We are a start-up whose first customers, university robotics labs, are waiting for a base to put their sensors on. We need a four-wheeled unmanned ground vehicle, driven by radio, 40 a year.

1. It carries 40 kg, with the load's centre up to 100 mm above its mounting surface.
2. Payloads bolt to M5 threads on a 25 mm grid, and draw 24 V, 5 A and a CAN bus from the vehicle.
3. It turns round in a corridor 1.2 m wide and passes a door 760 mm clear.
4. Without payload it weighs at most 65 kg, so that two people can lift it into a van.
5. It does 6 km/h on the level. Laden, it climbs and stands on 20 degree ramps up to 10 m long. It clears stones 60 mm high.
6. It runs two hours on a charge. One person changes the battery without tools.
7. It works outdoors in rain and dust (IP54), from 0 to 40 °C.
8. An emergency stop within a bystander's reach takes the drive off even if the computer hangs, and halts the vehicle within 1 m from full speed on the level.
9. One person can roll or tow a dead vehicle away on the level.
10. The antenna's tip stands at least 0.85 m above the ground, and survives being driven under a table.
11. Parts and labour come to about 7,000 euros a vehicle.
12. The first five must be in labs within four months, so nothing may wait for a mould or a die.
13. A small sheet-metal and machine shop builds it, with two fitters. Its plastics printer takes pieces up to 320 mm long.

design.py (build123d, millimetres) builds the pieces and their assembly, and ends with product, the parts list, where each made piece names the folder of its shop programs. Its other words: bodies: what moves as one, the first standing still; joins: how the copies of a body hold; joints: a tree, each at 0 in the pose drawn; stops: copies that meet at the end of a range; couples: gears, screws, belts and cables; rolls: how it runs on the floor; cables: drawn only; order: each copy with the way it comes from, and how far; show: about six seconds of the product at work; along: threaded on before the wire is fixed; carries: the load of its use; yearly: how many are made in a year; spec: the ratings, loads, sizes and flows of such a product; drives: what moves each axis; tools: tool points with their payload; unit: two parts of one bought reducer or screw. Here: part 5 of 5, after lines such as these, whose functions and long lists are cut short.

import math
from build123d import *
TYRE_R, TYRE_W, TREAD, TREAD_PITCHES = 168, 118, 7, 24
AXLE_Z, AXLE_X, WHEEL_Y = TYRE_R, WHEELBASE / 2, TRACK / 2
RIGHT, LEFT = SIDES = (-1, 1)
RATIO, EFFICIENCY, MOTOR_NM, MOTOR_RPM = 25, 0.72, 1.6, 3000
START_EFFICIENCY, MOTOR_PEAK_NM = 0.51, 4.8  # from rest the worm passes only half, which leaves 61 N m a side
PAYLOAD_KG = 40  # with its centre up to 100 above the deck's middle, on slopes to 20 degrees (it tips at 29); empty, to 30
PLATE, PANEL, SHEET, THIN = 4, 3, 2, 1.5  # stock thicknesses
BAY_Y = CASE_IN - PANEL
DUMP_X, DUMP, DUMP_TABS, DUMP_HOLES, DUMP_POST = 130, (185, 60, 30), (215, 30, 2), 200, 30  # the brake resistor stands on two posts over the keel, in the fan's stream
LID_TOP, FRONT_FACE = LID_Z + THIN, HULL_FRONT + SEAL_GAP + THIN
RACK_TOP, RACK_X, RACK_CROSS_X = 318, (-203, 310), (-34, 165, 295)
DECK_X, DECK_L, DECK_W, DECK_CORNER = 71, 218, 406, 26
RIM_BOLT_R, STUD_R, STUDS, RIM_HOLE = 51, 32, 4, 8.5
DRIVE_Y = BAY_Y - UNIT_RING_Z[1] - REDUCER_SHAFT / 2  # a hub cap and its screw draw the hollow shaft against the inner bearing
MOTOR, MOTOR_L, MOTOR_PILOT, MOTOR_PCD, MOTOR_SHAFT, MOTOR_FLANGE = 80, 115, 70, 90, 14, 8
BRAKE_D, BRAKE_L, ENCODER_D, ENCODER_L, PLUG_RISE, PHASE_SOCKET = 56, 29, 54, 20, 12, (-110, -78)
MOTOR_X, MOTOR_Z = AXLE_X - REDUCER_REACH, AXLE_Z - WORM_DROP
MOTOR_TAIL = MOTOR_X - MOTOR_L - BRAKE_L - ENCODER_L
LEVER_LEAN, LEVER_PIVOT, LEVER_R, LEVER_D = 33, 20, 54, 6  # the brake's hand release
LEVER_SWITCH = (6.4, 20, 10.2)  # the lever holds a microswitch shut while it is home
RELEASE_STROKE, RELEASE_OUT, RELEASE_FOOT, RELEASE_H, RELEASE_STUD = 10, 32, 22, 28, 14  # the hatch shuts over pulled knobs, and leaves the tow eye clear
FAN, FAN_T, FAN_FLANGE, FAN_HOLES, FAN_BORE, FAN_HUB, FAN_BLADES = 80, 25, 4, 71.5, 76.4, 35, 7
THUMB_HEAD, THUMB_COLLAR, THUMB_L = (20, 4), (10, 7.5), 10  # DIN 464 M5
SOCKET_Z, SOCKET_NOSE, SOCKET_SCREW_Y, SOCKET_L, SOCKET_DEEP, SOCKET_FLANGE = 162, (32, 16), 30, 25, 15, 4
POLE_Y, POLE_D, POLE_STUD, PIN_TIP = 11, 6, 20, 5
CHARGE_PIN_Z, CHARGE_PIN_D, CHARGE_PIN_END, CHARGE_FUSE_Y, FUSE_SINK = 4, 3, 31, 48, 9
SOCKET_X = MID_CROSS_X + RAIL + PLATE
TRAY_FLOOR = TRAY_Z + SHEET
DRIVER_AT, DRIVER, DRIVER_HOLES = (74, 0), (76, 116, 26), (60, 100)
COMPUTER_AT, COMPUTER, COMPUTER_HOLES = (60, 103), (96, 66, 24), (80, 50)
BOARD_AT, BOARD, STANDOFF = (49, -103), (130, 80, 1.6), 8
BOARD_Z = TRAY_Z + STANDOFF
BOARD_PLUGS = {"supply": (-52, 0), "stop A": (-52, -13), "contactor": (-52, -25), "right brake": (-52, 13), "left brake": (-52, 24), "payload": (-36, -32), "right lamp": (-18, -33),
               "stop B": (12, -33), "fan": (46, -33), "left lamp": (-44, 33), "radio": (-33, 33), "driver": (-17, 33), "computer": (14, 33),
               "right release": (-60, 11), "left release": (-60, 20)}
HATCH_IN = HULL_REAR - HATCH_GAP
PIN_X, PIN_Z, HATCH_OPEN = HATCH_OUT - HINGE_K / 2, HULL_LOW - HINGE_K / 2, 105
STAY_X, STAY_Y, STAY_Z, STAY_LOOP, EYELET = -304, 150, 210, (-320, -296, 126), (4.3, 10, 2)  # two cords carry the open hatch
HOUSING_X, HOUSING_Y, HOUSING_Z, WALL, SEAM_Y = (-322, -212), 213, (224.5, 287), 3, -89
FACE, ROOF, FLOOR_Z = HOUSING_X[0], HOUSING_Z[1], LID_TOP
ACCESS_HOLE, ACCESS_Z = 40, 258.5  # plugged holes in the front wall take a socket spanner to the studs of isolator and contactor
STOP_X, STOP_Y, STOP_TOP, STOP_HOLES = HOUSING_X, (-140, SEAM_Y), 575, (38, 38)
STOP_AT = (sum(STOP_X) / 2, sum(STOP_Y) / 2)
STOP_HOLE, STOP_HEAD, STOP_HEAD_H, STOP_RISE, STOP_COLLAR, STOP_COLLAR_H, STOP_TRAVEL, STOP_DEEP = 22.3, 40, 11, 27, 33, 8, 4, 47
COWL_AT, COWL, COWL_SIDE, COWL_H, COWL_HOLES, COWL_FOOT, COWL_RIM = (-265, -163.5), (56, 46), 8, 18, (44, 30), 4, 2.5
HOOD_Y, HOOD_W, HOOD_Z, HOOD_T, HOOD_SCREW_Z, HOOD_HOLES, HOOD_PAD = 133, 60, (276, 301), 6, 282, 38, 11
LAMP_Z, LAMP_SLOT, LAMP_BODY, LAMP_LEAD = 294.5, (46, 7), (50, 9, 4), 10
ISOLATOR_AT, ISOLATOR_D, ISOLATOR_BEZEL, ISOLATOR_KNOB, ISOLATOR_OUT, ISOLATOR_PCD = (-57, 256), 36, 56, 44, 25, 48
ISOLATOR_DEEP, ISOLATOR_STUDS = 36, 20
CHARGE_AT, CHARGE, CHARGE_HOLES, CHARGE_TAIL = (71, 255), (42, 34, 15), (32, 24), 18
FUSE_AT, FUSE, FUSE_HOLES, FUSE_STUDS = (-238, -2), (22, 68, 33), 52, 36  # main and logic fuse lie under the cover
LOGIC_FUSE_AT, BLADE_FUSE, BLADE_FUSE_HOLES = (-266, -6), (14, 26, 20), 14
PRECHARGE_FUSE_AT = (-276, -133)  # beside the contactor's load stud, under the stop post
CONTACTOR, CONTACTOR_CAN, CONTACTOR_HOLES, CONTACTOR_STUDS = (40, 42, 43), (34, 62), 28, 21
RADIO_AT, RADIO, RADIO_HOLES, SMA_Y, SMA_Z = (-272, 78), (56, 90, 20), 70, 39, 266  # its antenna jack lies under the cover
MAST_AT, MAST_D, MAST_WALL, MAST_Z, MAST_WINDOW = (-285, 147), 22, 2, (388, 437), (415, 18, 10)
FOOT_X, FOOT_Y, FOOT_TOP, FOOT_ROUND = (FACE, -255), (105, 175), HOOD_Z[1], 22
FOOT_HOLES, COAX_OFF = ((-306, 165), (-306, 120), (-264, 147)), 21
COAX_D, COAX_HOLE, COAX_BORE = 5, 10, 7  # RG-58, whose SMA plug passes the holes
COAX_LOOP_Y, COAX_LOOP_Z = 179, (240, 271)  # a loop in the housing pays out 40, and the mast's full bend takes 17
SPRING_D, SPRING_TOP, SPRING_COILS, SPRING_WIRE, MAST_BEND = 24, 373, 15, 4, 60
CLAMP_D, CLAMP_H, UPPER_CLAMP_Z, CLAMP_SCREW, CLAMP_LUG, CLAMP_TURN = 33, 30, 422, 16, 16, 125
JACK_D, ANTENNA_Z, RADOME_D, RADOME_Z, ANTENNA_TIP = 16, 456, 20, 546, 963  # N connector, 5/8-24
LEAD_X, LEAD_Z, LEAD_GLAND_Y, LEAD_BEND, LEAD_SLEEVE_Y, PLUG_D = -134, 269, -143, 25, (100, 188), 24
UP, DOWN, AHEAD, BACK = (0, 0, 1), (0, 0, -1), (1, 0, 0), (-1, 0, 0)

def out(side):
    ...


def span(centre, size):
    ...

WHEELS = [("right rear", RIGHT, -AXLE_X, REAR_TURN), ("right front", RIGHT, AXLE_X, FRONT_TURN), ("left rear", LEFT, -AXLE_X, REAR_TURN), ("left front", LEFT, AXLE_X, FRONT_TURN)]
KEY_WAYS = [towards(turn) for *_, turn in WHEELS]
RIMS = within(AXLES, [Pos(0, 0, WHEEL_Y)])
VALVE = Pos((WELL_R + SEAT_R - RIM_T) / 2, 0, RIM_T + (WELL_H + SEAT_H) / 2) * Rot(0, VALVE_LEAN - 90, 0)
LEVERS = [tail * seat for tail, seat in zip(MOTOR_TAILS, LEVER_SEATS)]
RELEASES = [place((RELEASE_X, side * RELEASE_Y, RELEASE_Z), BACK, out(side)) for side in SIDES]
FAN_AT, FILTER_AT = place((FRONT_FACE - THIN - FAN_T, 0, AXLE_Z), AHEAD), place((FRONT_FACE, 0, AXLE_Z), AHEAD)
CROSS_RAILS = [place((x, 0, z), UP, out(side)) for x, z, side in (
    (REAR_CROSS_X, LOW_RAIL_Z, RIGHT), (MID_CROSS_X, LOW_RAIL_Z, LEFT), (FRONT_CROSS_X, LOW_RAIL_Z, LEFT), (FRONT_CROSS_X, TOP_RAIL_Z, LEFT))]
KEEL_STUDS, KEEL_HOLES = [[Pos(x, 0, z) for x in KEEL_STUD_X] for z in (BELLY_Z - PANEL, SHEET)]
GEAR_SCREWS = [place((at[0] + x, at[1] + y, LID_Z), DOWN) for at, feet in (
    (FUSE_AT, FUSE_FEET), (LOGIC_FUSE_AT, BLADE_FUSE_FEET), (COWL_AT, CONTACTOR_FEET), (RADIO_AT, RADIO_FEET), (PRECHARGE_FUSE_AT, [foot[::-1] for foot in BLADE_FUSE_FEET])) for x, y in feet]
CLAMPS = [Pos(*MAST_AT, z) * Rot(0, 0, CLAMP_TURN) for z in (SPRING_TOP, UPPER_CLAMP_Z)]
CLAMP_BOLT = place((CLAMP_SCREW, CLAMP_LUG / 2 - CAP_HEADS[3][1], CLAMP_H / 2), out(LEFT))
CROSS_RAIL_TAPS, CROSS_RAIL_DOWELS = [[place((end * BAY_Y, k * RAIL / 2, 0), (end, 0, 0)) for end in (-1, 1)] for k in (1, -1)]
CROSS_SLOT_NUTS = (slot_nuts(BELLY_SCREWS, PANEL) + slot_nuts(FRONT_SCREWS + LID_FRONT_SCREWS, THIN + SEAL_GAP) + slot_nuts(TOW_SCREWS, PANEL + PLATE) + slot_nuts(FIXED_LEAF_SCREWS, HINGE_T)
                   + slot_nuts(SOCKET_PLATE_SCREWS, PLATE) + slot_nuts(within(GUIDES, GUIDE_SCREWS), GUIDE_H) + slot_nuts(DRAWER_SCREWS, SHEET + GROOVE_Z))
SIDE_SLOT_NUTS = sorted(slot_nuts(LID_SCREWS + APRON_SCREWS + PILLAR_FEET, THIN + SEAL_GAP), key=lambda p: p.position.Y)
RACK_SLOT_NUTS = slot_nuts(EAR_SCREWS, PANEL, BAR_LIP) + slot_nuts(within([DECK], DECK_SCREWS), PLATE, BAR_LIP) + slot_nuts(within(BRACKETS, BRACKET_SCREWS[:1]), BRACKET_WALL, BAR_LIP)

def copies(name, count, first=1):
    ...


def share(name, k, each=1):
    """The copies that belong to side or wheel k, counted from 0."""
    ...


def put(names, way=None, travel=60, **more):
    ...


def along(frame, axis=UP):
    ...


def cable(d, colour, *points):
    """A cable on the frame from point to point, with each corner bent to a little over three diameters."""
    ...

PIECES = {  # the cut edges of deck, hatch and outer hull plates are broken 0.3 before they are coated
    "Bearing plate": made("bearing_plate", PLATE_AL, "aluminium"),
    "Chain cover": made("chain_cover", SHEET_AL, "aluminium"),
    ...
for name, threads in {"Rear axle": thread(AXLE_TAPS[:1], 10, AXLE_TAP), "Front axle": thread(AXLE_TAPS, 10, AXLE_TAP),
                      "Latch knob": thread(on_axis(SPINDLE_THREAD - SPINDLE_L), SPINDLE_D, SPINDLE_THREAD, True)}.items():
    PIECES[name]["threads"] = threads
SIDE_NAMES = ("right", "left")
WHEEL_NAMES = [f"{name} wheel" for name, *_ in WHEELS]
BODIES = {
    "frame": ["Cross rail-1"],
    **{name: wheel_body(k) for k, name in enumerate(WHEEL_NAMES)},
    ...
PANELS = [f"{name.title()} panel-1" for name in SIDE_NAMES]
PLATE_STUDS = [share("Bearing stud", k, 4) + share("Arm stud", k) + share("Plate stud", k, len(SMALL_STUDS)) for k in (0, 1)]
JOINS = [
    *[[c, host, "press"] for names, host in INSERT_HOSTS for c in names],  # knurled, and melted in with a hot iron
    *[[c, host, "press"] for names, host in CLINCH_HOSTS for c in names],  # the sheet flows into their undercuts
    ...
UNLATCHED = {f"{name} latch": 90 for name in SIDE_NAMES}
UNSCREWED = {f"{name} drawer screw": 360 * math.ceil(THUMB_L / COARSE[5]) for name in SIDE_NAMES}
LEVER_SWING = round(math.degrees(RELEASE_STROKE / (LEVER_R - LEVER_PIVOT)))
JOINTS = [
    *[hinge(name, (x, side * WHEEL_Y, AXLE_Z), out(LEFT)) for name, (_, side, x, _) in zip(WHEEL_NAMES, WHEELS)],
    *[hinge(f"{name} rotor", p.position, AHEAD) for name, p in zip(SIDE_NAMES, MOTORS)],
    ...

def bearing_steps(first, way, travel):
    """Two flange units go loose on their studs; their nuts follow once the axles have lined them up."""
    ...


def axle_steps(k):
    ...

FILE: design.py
def side_steps(k):
    """One side is built on the bench: chain case, axles and gearmotor."""
    name, outward, inward = SIDE_NAMES[k], out(SIDES[k]), out(-SIDES[k])
    return [
        put(share("Bearing plate", k)), put(PLATE_STUDS[k], outward, 40), *bearing_steps(2 * k + 1, inward, 60), put(share("Rubber mount", k, 2), inward), put(share("Mount nut", k, 2), outward),
        {"group": f"{name} hanger", "steps": [put(share("Cable hanger", k)), put(share("Hanger insert", k), outward, 20)]}, put(f"@{name} hanger", inward, 50), put(share("Hanger screw", k), outward, 20),
        *[step for w in (2 * k, 2 * k + 1) for step in ({"group": f"{WHEELS[w][0]} axle", "steps": axle_steps(w)}, put(f"@{WHEELS[w][0]} axle", outward, 160))],
        put(share("Slide disc", k), inward, 20), put(share("Idler bolt", k), inward, 80), put(share("Inner spacer", k), outward, 70), put(share("Idler", k) + share("Idler ring", k), outward),
        put(share("Outer spacer", k), outward), put(share("Chain", k), in_place="wound"),  # the chain is laid round the sprockets and closed
        put(share("Lower rail", k) + share("Upper rail", k), outward), put(share("Side slot nut", k, len(SIDE_SLOT_NUTS) // 2), AHEAD, 660),
        {"group": f"{name} panel", "steps": [put(PANELS[k]), put(share("Bearing stud", k + 2, 4) + share("Rear corner seal", k) + share("Front corner seal", k), inward), put(share("Oil plug", k), outward, 20)]},
        put(f"@{name} panel", outward, 170), put(share("Case bolt", k, 7), outward, 70), put(share("Case nut", k, 7), inward, 20), *bearing_steps(2 * k + 5, outward, 130),
        put(share("Bearing nut", k, 4), inward, 30), put(share("Bearing nut", k + 2, 4), outward, 30), put(share("Slide disc", k + 2), outward, 30), put(share("Idler nut", k), outward, 30),
        put(share("Chain cover", k) + share("Stay eyelet", k) + share("Release bracket", k), inward, 20), put(share("Chain cover nut", k, 2) + share("Stay nut", k) + share("Bracket nut", k, 2), inward, 20),
        put(share("Reducer key", k), KEY_WAYS[2 * k + 1], 20),
        {"group": f"{name} gearmotor", "steps": [
            put([c for part in ("case", "wheel", "worm") for c in share(f"Reducer {part}", k)]),
            put([*[c for part in ("stator", "rotor", "brake", "encoder") for c in share(f"Motor {part}", k)], *share("Brake lever", k), *share("Release switch", k)], BACK), put(share("Motor screw", k, 4), BACK, 180),
            put(share("Torque arm", k), outward), put(share("Arm bolt", k, 4), outward, 30), put(share("Arm bush", k), inward, 30)]},
        put(f"@{name} gearmotor", inward, 130), put(share("Arm nut", k), inward, 20), put(share("Hub cap", len(WHEELS) + k), inward, 20), put(share("Reducer screw", k), inward, 50)]


def wheel_steps(k):
    name, outward, inward = WHEEL_NAMES[k], out(WHEELS[k][1]), out(-WHEELS[k][1])
    return [
        put(share("V-ring", k), outward, 90), put(share("Hub key", k), KEY_WAYS[k], 20),
        {"group": f"{name} hub", "steps": [put(share("Hub", k)), put(share("Wheel stud", k, STUDS), inward, 40)]}, put(f"@{name} hub", outward, 90),
        put(share("Hub cap", k), outward, 20), put(share("Hub screw", k), outward, 40),
        {"group": name, "steps": [put(share("Outer rim", k)), put(share("Valve", k), along(RIMS[k] * VALVE, DOWN), 30), put(share("Tyre", k), inward, 130), put(share("Seal band", k), inward, 80),
                                  put(share("Rim seal", k), inward, 80), put(share("Inner rim", k), inward, 80), put(share("Rim bolt", k, 3), inward, 30), put(share("Rim nut", k, 3), outward, 30)]},
        put(f"@{name}", outward, 130), put(share("Wheel nut", k, STUDS), outward, 30)]


def from_inside(names, ahead):
    """Into an upturned half of the housing, and then to its rear wall."""
    return put(names, path=[[ahead, 0, 0], [0, 0, -80]])


def latch_steps(k):
    return [put(share("Block insert", k, 2), BACK, 20), put(share("Latch block", k), BACK, 20), put(share("Block screw", k, 2), BACK, 20),
            {"group": f"{SIDE_NAMES[k]} latch", "steps": [put(share("Latch knob", k)), put(share("Latch pawl", k), AHEAD, 40)]}, put(f"@{SIDE_NAMES[k]} latch", BACK, 40),
            *[from_inside(share(name, k), 20) for name in ("Latch washer", "Latch wave washer", "Latch nut")]]


def lamp_steps(k):
    return [put(share("Tail lamp", k), BACK, 20), put(share("Lamp hood", k), BACK, 20), put(share("Hood screw", k, 2), BACK, 20)]


HOUSING_STEPS = [
    put("Housing floor-1"), put(["Housing tape-1", *copies("Grommet", 2)], UP, 20), put(["Main fuse-1", "Logic fuse-1", "Precharge fuse-1", "Contactor-1", "Radio-1"], UP, 20), put(copies("Unit screw", len(GEAR_SCREWS)), DOWN, 20),
    {"group": "shell", "steps": [
        put("Stop housing-1"), put(copies("Floor insert", 2), DOWN, 20), put(copies("Top insert", 4, 5) + copies("Post insert", 4), UP, 20), put(copies("Face insert", 2), BACK, 20), *lamp_steps(0), *latch_steps(0),
        {"group": "radio housing", "steps": [
            put("Radio housing-1"), put(copies("Floor insert", 3, 3), DOWN, 20), put(copies("Roof insert", 7), UP, 20), put(copies("Face insert", 6, 3) + copies("Isolator insert", 4), BACK, 20), *latch_steps(1),
            put(["Isolator-1", "Isolator knob-1"], BACK, 70), put(copies("Isolator screw", 4), BACK, 35), from_inside("Data port-1", 10), put(copies("Port screw", 4), BACK, 20),
            put(["Charge socket-1", "Charge contacts-1"], BACK, 40), put(copies("Charge screw", 2), BACK, 30), put("Vent mat-1", BACK, 20), put("Vent grille-1", BACK, 20), put(copies("Grille screw", 2), BACK, 20),
            {"group": "antenna foot", "steps": [put("Antenna foot-1"), put(["Spring stud-1", "Antenna spring-1", "Spring ferrule-1"], UP, 40), put("Spring washer-1", DOWN, 30), put("Spring nut-1", DOWN, 30)]},
            put("@antenna foot", UP, 40), put(copies("Foot screw", 3), UP, 30), *lamp_steps(1)]},
        put("@radio housing", out(LEFT), 20)]},
    put("@shell", UP, 80), put(copies("Floor screw", 5), DOWN, 20), put(copies("Access plug", 2), AHEAD, 20),  # the battery cables are bolted on before the plugs go in
    put(["Cowl gasket-1", "Cover gasket-1"], UP, 30), put("Contactor cowl-1", UP, 30), put(copies("Cowl screw", 4), UP, 30),
    {"group": "post", "steps": [put("Stop post-1"), put(copies("Top insert", 4), UP, 20), put("Post gasket-1", DOWN, 20)]},
    put("@post", UP, 30), put(copies("Post screw", 4), UP, 30),
    {"group": "stop", "steps": [put("Stop plate-1"), put("Stop gasket-1", DOWN, 20), put(["Stop body-1", "Stop stem-1", "Stop head-1"], UP, 30), put("Stop nut-1", DOWN, 30), put("Stop contacts-1", DOWN, 30)]},
    put("@stop", UP, 60), put(copies("Stop plate screw", 4), UP, 20),
    {"group": "payload lead", "steps": [put(["Payload lead-1", "Payload sleeve-1", "Payload plug-1"]),
                                        {"group": "holster", "steps": [put("Plug holster-1"), put(copies("Holster insert", 2), out(LEFT), 20), put("Holster ring-1", out(RIGHT), 20)]},
                                        put("@holster", out(LEFT), 30)]},
    put("@payload lead", UP, 100), put("Gland nut-1", DOWN, 20)]

ORDER = [
    {"group": "right side", "steps": side_steps(0)}, put("@right side"),
    *[step for k, rail in enumerate(CROSS_RAILS) for step in (
        {"group": f"cross rail {k + 1}", "steps": [put(share("Cross rail", k)), *[put(c, along(rail * port), 20) for c, port in zip(share("Dowel", k, 2), CROSS_RAIL_DOWELS)]]},
        put(f"@cross rail {k + 1}", out(LEFT), 200))],
    put(share("Tie screw", 0, 4), out(RIGHT), 70), put(copies("Cross slot nut", len(CROSS_SLOT_NUTS)), out(LEFT), 340),
    {"group": "left side", "steps": side_steps(1)}, put("@left side", out(LEFT), 200), put(share("Tie screw", 1, 4), out(LEFT), 70),
    put(copies("Battery guide", 2), BACK, 270), put(copies("Guide screw", 4), UP, 20),
    *[put(share("Release body", k) + share("Release knob", k), BACK, 40) for k in (0, 1)], put(copies("Release nut", 2), AHEAD, 30),
    {"group": "socket", "steps": [put("Socket plate-1"), put("Charge fuse-1", AHEAD, 20), put(copies("Charge fuse screw", 2), BACK, 20),
                                  put(["Battery socket-1", *copies("Socket terminal", 2), *copies("Charge pin", 2), *copies("Socket bush", 2)], AHEAD, 20), put(copies("Socket screw", 2), AHEAD, 15)]},
    put("@socket", UP, 140), put(copies("Socket plate screw", 2), AHEAD, 15),
    {"group": "belly", "steps": [put("Belly-1"), put(copies("Keel stud", len(KEEL_STUDS)), DOWN, 20), put(["Keel-1", *copies("Belly tape", 2)], UP),
                                 put(copies("Keel nut", 2) + copies("Resistor post", 2), UP, 40), put("Brake resistor-1", UP, 20), put(copies("Resistor screw", 2), UP, 40)]},
    put("@belly", DOWN, 80), put(copies("Belly screw", 9), DOWN, 20), put("Tow eye-1", DOWN, 20), put(copies("Tow screw", 2), DOWN, 20),
    {"group": "front", "steps": [put("Front panel-1"), put("Front gasket-1", BACK, 20), put(["Fan frame-1", "Fan rotor-1"], BACK, 20), put(["Fan filter-1", "Fan mat-1"], AHEAD, 20),
                                 *[put(share("Fan nut", k, 2), out(side), 20) for k, side in enumerate(SIDES)], put(copies("Fan screw", 4), AHEAD, 30)]},
    put("@front", AHEAD, 40), put(copies("Front screw", 6), AHEAD, 20),
    {"group": "electronics", "steps": [put("Electronics tray-1"), put(copies("Standoff", 6), DOWN, 20), put(["Motor driver-1", "Computer-1", "Control board-1"], UP),
                                       put(copies("Module screw", 8), DOWN, 20), put(copies("Board screw", 6), UP, 20)]},
    put("@electronics", UP, 80), put(share("Mount screw", 0, 2), out(LEFT), 15), put(share("Mount screw", 1, 2), out(RIGHT), 15),
    {"group": "drawer", "steps": [put("Battery tray-1"), put(copies("Strap nut", 4), DOWN, 20), put("Battery-1", UP, 40),
                                  {"group": "strap", "steps": [put("Battery strap-1"), put(copies("Strap pad", 2), DOWN, 100)]}, put("@strap", UP, 100), put(copies("Strap screw", 4), UP, 20)]},
    put("@drawer", BACK, 270), put(copies("Drawer screw", 2), path=[[0, 0, THUMB_L + 0.5], [-30, 0, 0]]),  # it is drawn out again while the harness is laid
    {"group": "hatch", "steps": [put("Hatch-1"), put(copies("Hatch nut", 6), AHEAD, 20), put(copies("Stay stud", 2), BACK, 20), put("Hatch gasket-1", AHEAD, 20),
                                 put(copies("Battery buffer", 2), AHEAD, 20), put(copies("Buffer screw", 8), AHEAD, 20), put(copies("Buffer nut", 8), BACK, 20), put(copies("Battery pad", 2), AHEAD, 20),
                                 *[put(share("Fixed leaf", k) + share("Moving leaf", k), BACK) for k in (0, 1)], put(copies("Hatch screw", 6), BACK, 20)]},
    put("@hatch", BACK, 40), put(copies("Hinge screw", 6), DOWN, 20), put(copies("Stay eyelet", 2, 3), AHEAD, 20), put(copies("Stay nut", 2, 3), AHEAD, 20),
    put("Ledge-1", UP, 100), put("Hull gasket-1", UP, 100),
    {"group": "housing", "steps": HOUSING_STEPS}, put("@housing", UP, 100), put(copies("Housing screw", 4), UP, 70), put(copies("Apron screw", 4) + copies("Ledge screw", 2), UP, 20),
    put(copies("Holster screw", 2), out(LEFT), 20),
    {"group": "lid", "steps": [put("Hull lid-1"), put(["Air outlet-1", "Outlet mat-1"], UP, 20), put(copies("Outlet screw", 4), DOWN, 20)]},
    put("@lid", UP, 100), put(copies("Lid screw", 10) + copies("Ledge screw", 2, 3), UP, 20),
    {"group": "rack", "steps": [
        put(copies("Rack cross rail", 3)), put(copies("Bracket slot nut", 6), out(LEFT), 380), put(copies("Corner bracket", 6), BACK, 30), put(copies("Bracket screw", 12)[1::2], BACK, 50),
        *[put(share("Rack rail", k), out(SIDES[k]), 30) for k in (0, 1)], put(copies("Rack slot nut", len(RACK_SLOT_NUTS)), BACK, 520),
        *[put(copies("Bracket screw", 12)[2 * k::4], out(-SIDES[k]), 50) for k in (0, 1)], put(copies("Corner cap", 2), AHEAD, 20), put(copies("Corner screw", 2), AHEAD, 30)]},
    put("@rack", UP, 40), *[put(share("Ear screw", k, 4), out(SIDES[k]), 20) for k in (0, 1)], put("Deck-1", UP, 20), put(copies("Deck screw", 2), UP, 20),
    *[step for k in range(4) for step in wheel_steps(k)],
    {"group": "mast", "steps": [
        put("Mast tube-1"), put("Lower clamp-1", DOWN, 30), put("Upper clamp-1", UP, 30), put(copies("Clamp insert", 2), along(CLAMPS[0] * CLAMP_BOLT, DOWN), 20), put("Antenna jack-1", UP, 30)]},
    put("@mast", UP, 30), put(copies("Clamp screw", 2), along(CLAMPS[0] * CLAMP_BOLT), 20), put(["Antenna base-1", "Antenna radome-1", "Antenna cap-1"], UP, 30),
    put("Coax bush-1", UP, 20), put("Housing cover-1", UP, 20), put(copies("Cover screw", 4), UP, 20),  # once the coaxial cable is screwed to the radio
]


def board_plug(name, z, aside=0):
    """A cable's last two points: over its plug on the control board, and down into it."""
    x, y = BOARD_AT[0] + BOARD_PLUGS[name][0], BOARD_AT[1] + BOARD_PLUGS[name][1] + aside
    return (x, y, z), (x, y, BOARD_Z + BOARD[2])


def drop(x, y, start, end):
    return (x, y, start), (x, y, end)


def stay(side):
    """A cord from the hatch's eyelet to the hull's, hanging in a loop; it is taut when the hatch is fully open."""
    (rear, front, low), y, z = STAY_LOOP, side * STAY_Y, STAY_Z - EYELET[1] / 2
    cord = cable(2, "black", (HATCH_IN + 1, y, z), *drop(rear, y, z - 5, low), (front, side * (BAY_Y - 4), low), (STAY_X, side * (BAY_Y - 1), z))
    cord["through"][0][0] = "hatch"
    return cord


def release_wire(k):
    knob, lever = RELEASES[k] * Pos(0, 0, -12 - RELEASE_STROKE), LEVERS[k] * Pos(LEVER_R - LEVER_PIVOT, 0, -LEVER_D / 2)
    return {"d": 1.5, "finish": "stainless steel", "through": [[f"{SIDE_NAMES[k]} {body}", [round(v, 2) for v in p.position], list(AHEAD)] for body, p in (("release", knob), ("brake lever", lever))]}


def switch_lead(k, *over):
    """Back from a release switch, up beside the brake's lead, and over to the control board."""
    (thick, long, high), z = LEVER_SWITCH, 190
    start = (LEVERS[k] * Pos(BRAKE_D / 2 - LEVER_PIVOT + thick / 2, SIDES[k] * (long / 2 - 2), BRAKE_L / 2 - high)).position
    return cable(3, "grey", start, *drop(MOTOR_TAIL + ENCODER_L + 4, start.Y, start.Z, z), *[(x, y, z) for x, y in over], *board_plug(f"{SIDE_NAMES[k]} release", z))


STUD_X, STUD_Z, TERMINAL_X, TERMINAL_Z = SOCKET_X + POLE_STUD, SOCKET_Z + 20, DRIVER_AT[0] - DRIVER[0] / 2 - 9, TRAY_FLOOR + 12
PORTS_X, BUS_D, PHASE_Y = COMPUTER_AT[0] - COMPUTER[0] / 2 + 3, 6.5, DRIVE_Y - MOTOR / 2 - 8
FUSE_X, (FUSE_IN, FUSE_OUT), FUSE_Z = FUSE_AT[0], span(FUSE_AT[1], FUSE_STUDS), FLOOR_Z + FUSE[2] + 3.5
SWITCH_X, (SWITCH_OUT, SWITCH_IN), SWITCH_Z = FACE + ISOLATOR_DEEP + 4, span(ISOLATOR_AT[0], ISOLATOR_STUDS), ISOLATOR_AT[1]
RELAY_X, RELAY_Y, (RELAY_OUT, RELAY_IN) = COWL_AT[0] + CONTACTOR[0] / 2 + 4, COWL_AT[1] + 4, span(ACCESS_Z, CONTACTOR_STUDS)
LOGIC_Y, RADIO_END = LOGIC_FUSE_AT[1] - BLADE_FUSE[1] / 2, RADIO_AT[1] + RADIO[1] / 2
PRECHARGE_X, PRECHARGE_Y = PRECHARGE_FUSE_AT[0] + BLADE_FUSE[1] / 2, PRECHARGE_FUSE_AT[1]
PIN_END, CHARGE_FUSE_Z = SOCKET_X + CHARGE_PIN_END, span(SOCKET_Z, BLADE_FUSE[1])
COAX_Y, COAX_Z = MAST_AT[1] - COAX_OFF, UPPER_CLAMP_Z + CLAMP_H / 2 - 3
CABLES = [
    cable(BUS_D, "red", (STUD_X, -14, STUD_Z), (STUD_X, -50, STUD_Z), (STUD_X, -104, 199), *drop(FUSE_X + 2, -104, 199, FUSE_Z), (FUSE_X, FUSE_IN - 2.5, FUSE_Z)),  # battery plus to fuse
    cable(BUS_D, "red", (FUSE_X - 2.5, FUSE_OUT, FUSE_Z), (SWITCH_X, FUSE_OUT, FUSE_Z), (SWITCH_X, SWITCH_IN + 4, SWITCH_Z)),  # fuse to isolator
    cable(BUS_D, "red", (SWITCH_X, SWITCH_OUT - 4, SWITCH_Z), (SWITCH_X, -107, 261), (RELAY_X, -123, 264), (RELAY_X, RELAY_Y, RELAY_IN)),  # isolator to contactor
    cable(BUS_D, "red", (RELAY_X, RELAY_Y, RELAY_OUT), *drop(RELAY_X, -112, RELAY_OUT, 207), (-50, -112, 207), (-50, -11, 207), *drop(TERMINAL_X + 4, -11, 207, TERMINAL_Z + 8)),  # contactor to driver
    cable(BUS_D, "black", (STUD_X + 3, 11, STUD_Z), (-38, 11, STUD_Z), (-18, 20, 180), (2, 11, TERMINAL_Z), (TERMINAL_X, 11, TERMINAL_Z)),  # battery minus to driver, bowed so that the socket floats
    cable(6, "white", (DUMP_X + DUMP[0] / 2, 0, 124), *drop(250, 0, 124, TERMINAL_Z), (2 * DRIVER_AT[0] - TERMINAL_X, 0, TERMINAL_Z)),  # brake resistor and its thermal switch to driver
    *[cable(9.5, "orange", (MOTOR_X + PHASE_SOCKET[0], side * PHASE_Y, MOTOR_Z), *drop(-50, side * PHASE_Y, MOTOR_Z, TERMINAL_Z), (TERMINAL_X, side * 32, TERMINAL_Z)) for side in SIDES],  # motor phases
    *[cable(5, "grey", *drop(MOTOR_TAIL + ENCODER_L / 2, side * DRIVE_Y, MOTOR_Z + ENCODER_D / 2 + PLUG_RISE, 180), (-22, side * 48, 180), (TERMINAL_X, side * 48, 180)) for side in SIDES],  # encoder, Hall sensors, thermistor
    cable(4, "black", *drop(MOTOR_TAIL + ENCODER_L + 10, -DRIVE_Y, MOTOR_Z + BRAKE_D / 2 + PLUG_RISE, 196), *board_plug("right brake", 196)),
    cable(4, "black", *drop(MOTOR_TAIL + ENCODER_L + 10, DRIVE_Y, MOTOR_Z + BRAKE_D / 2 + PLUG_RISE, 196), (-29, -55, 196), *board_plug("left brake", 196)),
    switch_lead(0), switch_lead(1, (-35, -55)),
    cable(3, "red", *drop(SWITCH_X + 6, SWITCH_OUT, SWITCH_Z + 4, 275), *drop(-269, -31, 275, 250), (-269, LOGIC_Y, 250)),  # isolator to logic fuse
    cable(3, "red", (-263, LOGIC_Y, 242), (-263, -48, 242), (-230, -80, 242), *drop(-230, -107, 242, 221), (-40, -107, 221), *board_plug("supply", 221, -2)),  # logic fuse to control board
    cable(3, "black", *drop(STUD_X, 11, STUD_Z + 3, 216), *board_plug("supply", 216, 2)),  # battery minus to control board
    cable(4, "yellow", *drop(STOP_AT[0], STOP_AT[1] + 5, STOP_TOP - STOP_DEEP, 278), *drop(-230, -118, 278, 214), (-100, -118, 214), *board_plug("stop A", 214)),
    cable(4, "yellow", *drop(STOP_AT[0], STOP_AT[1] - 5, STOP_TOP - STOP_DEEP, 278), *drop(-234, -123, 278, 220), (-100, -123, 220), *board_plug("stop B", 220)),
    cable(4, "black", (-252, COWL_AT[1] + CONTACTOR[1] / 2, 246), *drop(-247, -119, 246, 202), (-100, -121, 202), *board_plug("contactor", 202, -1)),  # coil
    cable(3.5, "red", (RELAY_X + 6, RELAY_Y, RELAY_OUT - 1), (RELAY_X + 6, PRECHARGE_Y - 3, 240), (PRECHARGE_X, PRECHARGE_Y - 3, 240)),  # load stud to precharge fuse
    cable(2, "red", (PRECHARGE_X, PRECHARGE_Y + 5, 242), *drop(-251, -116, 242, 197), (-160, -126, 197), (-40, -129, 197), *board_plug("contactor", 197, 3)),  # precharge fuse to control board
    cable(3, "black", (FACE, LAMP_LEAD - HOOD_Y, LAMP_Z), *drop(-310, LAMP_LEAD - HOOD_Y, LAMP_Z, 265), (-285, -116, 246), *drop(-249, -111, 246, 198), (-120, -113, 198), (-3, -122, 194), *board_plug("right lamp", 194)),
    cable(7, "black", *drop(LEAD_X, LEAD_GLAND_Y, LID_TOP - 10, 201), *board_plug("payload", 201)),
    cable(3, "black", (FAN_AT.position.X, 0, AXLE_Z + FAN / 2 - 1), (115, 0, 207), *board_plug("fan", 207)),
    cable(3, "black", (FACE, LAMP_LEAD + HOOD_Y, LAMP_Z), *drop(FACE + 14, LAMP_LEAD + HOOD_Y, LAMP_Z, 268), (FACE + 14, 187, 264), (-262, 187, 260), *drop(-235, 156, 256, 222), (-175, 129, 222), (-70, 129, 222), *board_plug("left lamp", 222)),
    cable(4, "black", (RADIO_AT[0] + RADIO[0] / 2, 105, 246), (-231, 105, 246), *drop(-231, 137, 246, 218), (-175, 108, 218), (-60, 108, 218), *board_plug("radio", 218)),
    cable(5, "blue", (-248, RADIO_END, 246), *drop(-248, 142, 246, 200), (-205, 127, 200), (-35, 127, 200), (-10, 123, TERMINAL_Z), (PORTS_X, 123, TERMINAL_Z)),  # radio to computer
    cable(5, "blue", (FACE + WALL + 21, 25, 264), (-262, 25, 264), (-262, 105, 264), *drop(-240, 141, 264, 207), (-175, 116, 207), (-100, 116, 207), (-45, 103, 207), (-10, 103, TERMINAL_Z),
          (PORTS_X, 103, TERMINAL_Z)),  # data port to computer
    cable(3.5, "red", (FACE + 18, CHARGE_AT[0] + 3, 258), (-233, CHARGE_AT[0] + 3, 258), *drop(-233, 150, 258, 214), (-175, 124, 214), (-110, 124, 214), (-76, 100, 214),
          *drop(SOCKET_X + 10, CHARGE_FUSE_Y, 214, CHARGE_FUSE_Z[1])),  # charge socket to its fuse
    cable(3.5, "red", *drop(SOCKET_X + 10, CHARGE_FUSE_Y, CHARGE_FUSE_Z[0], 135), *drop(PIN_END + 13, 0, 135, SOCKET_Z - CHARGE_PIN_Z), (PIN_END, 0, SOCKET_Z - CHARGE_PIN_Z)),  # fuse to charging pin
    cable(3.5, "black", (FACE + 18, CHARGE_AT[0] - 3, 258), (-227, CHARGE_AT[0] - 3, 258), *drop(-227, 145, 258, 225), (-175, 120, 225), (-100, 116, 225), (-68, 70, 225), (-60, 30, 200),
          *drop(PIN_END + 13, 0, 200, SOCKET_Z + CHARGE_PIN_Z), (PIN_END, 0, SOCKET_Z + CHARGE_PIN_Z)),  # charge socket to the other charging pin
    cable(5, "grey", *drop(TERMINAL_X + 4, -28, TERMINAL_Z + 8, 204), *board_plug("driver", 204)),  # CAN, logic supply and enable
    cable(4, "grey", (PORTS_X, 83, TERMINAL_Z), *drop(-2, 83, TERMINAL_Z, 214), *board_plug("computer", 214)),  # 5 V and serial line
    *[stay(side) for side in SIDES], *[release_wire(k) for k in (0, 1)],

    {"d": COAX_D, "finish": "black rubber", "through": [  # coaxial cable: out of the mast tube and down beside the spring; as the mast bends it slides in its bush, and the loop below pays it out
        ["antenna", [*MAST_AT, COAX_Z], list(DOWN)], ["antenna", [MAST_AT[0], MAST_AT[1] - COAX_OFF / 2, MAST_WINDOW[0]], [0, -0.87, -0.5]], ["antenna", [MAST_AT[0], COAX_Y, 2 * MAST_WINDOW[0] - COAX_Z], list(DOWN)],
        ["antenna", [MAST_AT[0], COAX_Y, SPRING_TOP], list(DOWN)],
        *cable(COAX_D, "black", *drop(MAST_AT[0], COAX_Y, FOOT_TOP, COAX_LOOP_Z[0]), (MAST_AT[0], COAX_LOOP_Y, COAX_LOOP_Z[0]), (MAST_AT[0] + 9, COAX_LOOP_Y, COAX_LOOP_Z[1]),
               (MAST_AT[0] + 14, 112, COAX_LOOP_Z[1]), (MAST_AT[0], 76, SMA_Z), (MAST_AT[0], SMA_Y + 10, SMA_Z))["through"]]},
]

WHEEL_NM, WHEEL_SPEED = round(MOTOR_NM * RATIO * EFFICIENCY), MOTOR_RPM * 6 / RATIO
PEAK_NM = min(2 * WHEEL_NM, round(MOTOR_PEAK_NM * RATIO * START_EFFICIENCY))  # the driver's limit, which the motor also reaches from rest
SPIN_WHEELS = round(90 * WHEEL_Y / TYRE_R)  # the two sides against each other, as for a quarter turn on the spot

product = {
    "name": "Four-wheel skid-steer ground vehicle",
    "yearly": 40,
    "pieces": PIECES,
    "bodies": BODIES,
    "joins": JOINS,
    "joints": JOINTS,
    "stops": [{"joint": "hatch", "at": HATCH_OPEN, "between": ["Hatch-1", "Tow eye-1"]}],  # the two stays come taut here too, and take the load
    "couples": [couple for k, name in enumerate(SIDE_NAMES) for couple in (
        {"follows": f"{name} rotor", "drive": f"{name} front wheel", "ratio": RATIO, "between": [f"Reducer worm-{k + 1}", f"Reducer wheel-{k + 1}"], "unit": True},
        {"follows": f"{name} rear wheel", "drive": f"{name} front wheel", "between": [f"Sprocket-{2 * k + 1}", f"Sprocket-{2 * k + 2}"], "belt": f"Chain-{k + 1}"},
        {"follows": f"{name} idler", "drive": f"{name} front wheel", "between": [f"Idler-{k + 1}", f"Sprocket-{2 * k + 2}"], "belt": f"Chain-{k + 1}", "crossed": True},
        {"follows": f"{name} brake lever", "drive": f"{name} release", "ratio": LEVER_SWING / RELEASE_STROKE, "cable": True})],
    "drives": [{"joint": f"{name} front wheel", "by": [f"Motor stator-{k + 1}", f"Motor rotor-{k + 1}"], "rated": WHEEL_NM, "peak": PEAK_NM, "speed": WHEEL_SPEED, "brake": True}
               for k, name in enumerate(SIDE_NAMES)],
    "rolls": {"along": list(AHEAD), "wheels": [[name, f"Tyre-{k + 1}"] for k, name in enumerate(WHEEL_NAMES)]},
    "tools": [{"on": "Deck-1", "at": [DECK_X, 0, RACK_TOP + PLATE], "payload_kg": PAYLOAD_KG}],
    "carries": [{"on": ["Deck-1"], "newtons": 10 * PAYLOAD_KG}],
    # Battery rail, 25.6 V, 47 A rated, which the driver limits to 84 A: pack, socket, 80 A fuse, isolator, contactor, motor driver, in 10 mm2; 80 A peak to each motor in 3 x 6 mm2.
    # Each motor's encoder, Hall sensors and thermistor go to the driver; the driver takes its orders from the control board over a CAN bus that stays inside the hull.
    #   A turn on the spot with the full payload on firm ground takes up to 48 N m a side: 62 A to start it (the driver gives 80 for 2 s), and 42 A to go on (50 for 10 s in a minute).
    # Brake chopper, 29 V, 19 A, in 2.5 mm2: what a full or disconnected pack can't take, the driver burns in the brake resistor, whose thermal switch stops the vehicle.
    #   Downhill the motion sensor lowers the top speed, from 2.1 m/s on the level to 0.5 at 20 degrees. That keeps the resistor under 100 W (425 W at the start of a stop),
    #   and the laden vehicle on its wheels if the power fails and the spring brakes drop at once.
    # Logic rail, 25.6 V, 10 A: from behind the isolator through a 10 A fuse to the control board, where a resettable 5 A fuse guards the board,
    #   which also feeds the driver's logic (0.12 A) and the fan (0.1 A, by a MOSFET).
    # Payload rail, 25.6 V, 5 A: from the logic rail through a MOSFET, which the board switches, and whose circuit breaker trips at a lasting 6.5 to 8.5 A, and on a short circuit in microseconds, long before the 10 A fuse blows.
    #   The payload lead has a CAN bus of its own, on a transceiver that bears 60 V.
    # Stop rail A, 25.6 V, 0.5 A: through one contact of the stop button to the contactor's coil (0.2 A) and the precharge, each switched by a MOSFET.
    #   The precharge lead, on which the board also reads the driver's bus, has its 100 ohm resistor at the board and a 1 A fuse at the contactor's load stud.
    # Stop rail B, 25.6 V, 0.8 A: a loop through the other contact and both release switches, each on a lead and plug of its own, goes to the driver's quick-stop input,
    #   and holds on a delay of 0.7 s that feeds both brakes (0.38 A each, by MOSFETs) and the driver's enable input. With a brake released by hand the vehicle can't arm.
    #   The stop button parts the pack from the drives at once; the driver brakes into the resistor on a ramp of 0.4 g at most, which the board lowers with the slope to 0.1 g at 20 degrees, and then the spring brakes drop.
    #   Either rail alone takes the drive off, whatever the microcontroller does, while the computer stays on. The board reads the loop, both rails and the driver's bus,
    #   and does not arm if they differ, the precharge fails or the contactor has welded.
    # 12 V, 1 A, from the board: radio and tail lamps. 5 V, 2.5 A, from the board: computer. 3.3 V: microcontroller, both CAN buses and motion sensor.
    # Charge rail, 28.4 V, 10 A, in 2.5 mm2: charge socket, 15 A fuse, the battery socket's two small pins, the pack's one-way charge port; the socket is dead without a charger.
    # Ethernet joins radio and data port to the computer.
    # At the board, stop contacts, release switches, brakes, fan and 12 V loads each have a plug series of their own, so that no lead fits a socket of another kind.
    "cables": CABLES,
    "order": ORDER,
    "show": [{"move": {"roll": 600}, "seconds": 1.5}, {"move": {"roll": 0}, "seconds": 1.2},
             {"move": {"right front wheel": -SPIN_WHEELS, "left front wheel": SPIN_WHEELS}, "seconds": 1.2},
             {"move": {"stop button": STOP_TRAVEL, "isolator knob": 90, **UNLATCHED}, "seconds": 0.6}, {"move": {"hatch": HATCH_OPEN}, "seconds": 0.7},
             {"move": UNSCREWED, "seconds": 0.6}, {"move": {"drawer": 150}, "seconds": 0.9}],
    "spec": {"size": [706, 686, ANTENNA_TIP], "grams": 51000, "volts": 25.6, "run_hours": 2,
             "loads": [{"joint": "right front wheel", "newton_metres": PEAK_NM}]},
}
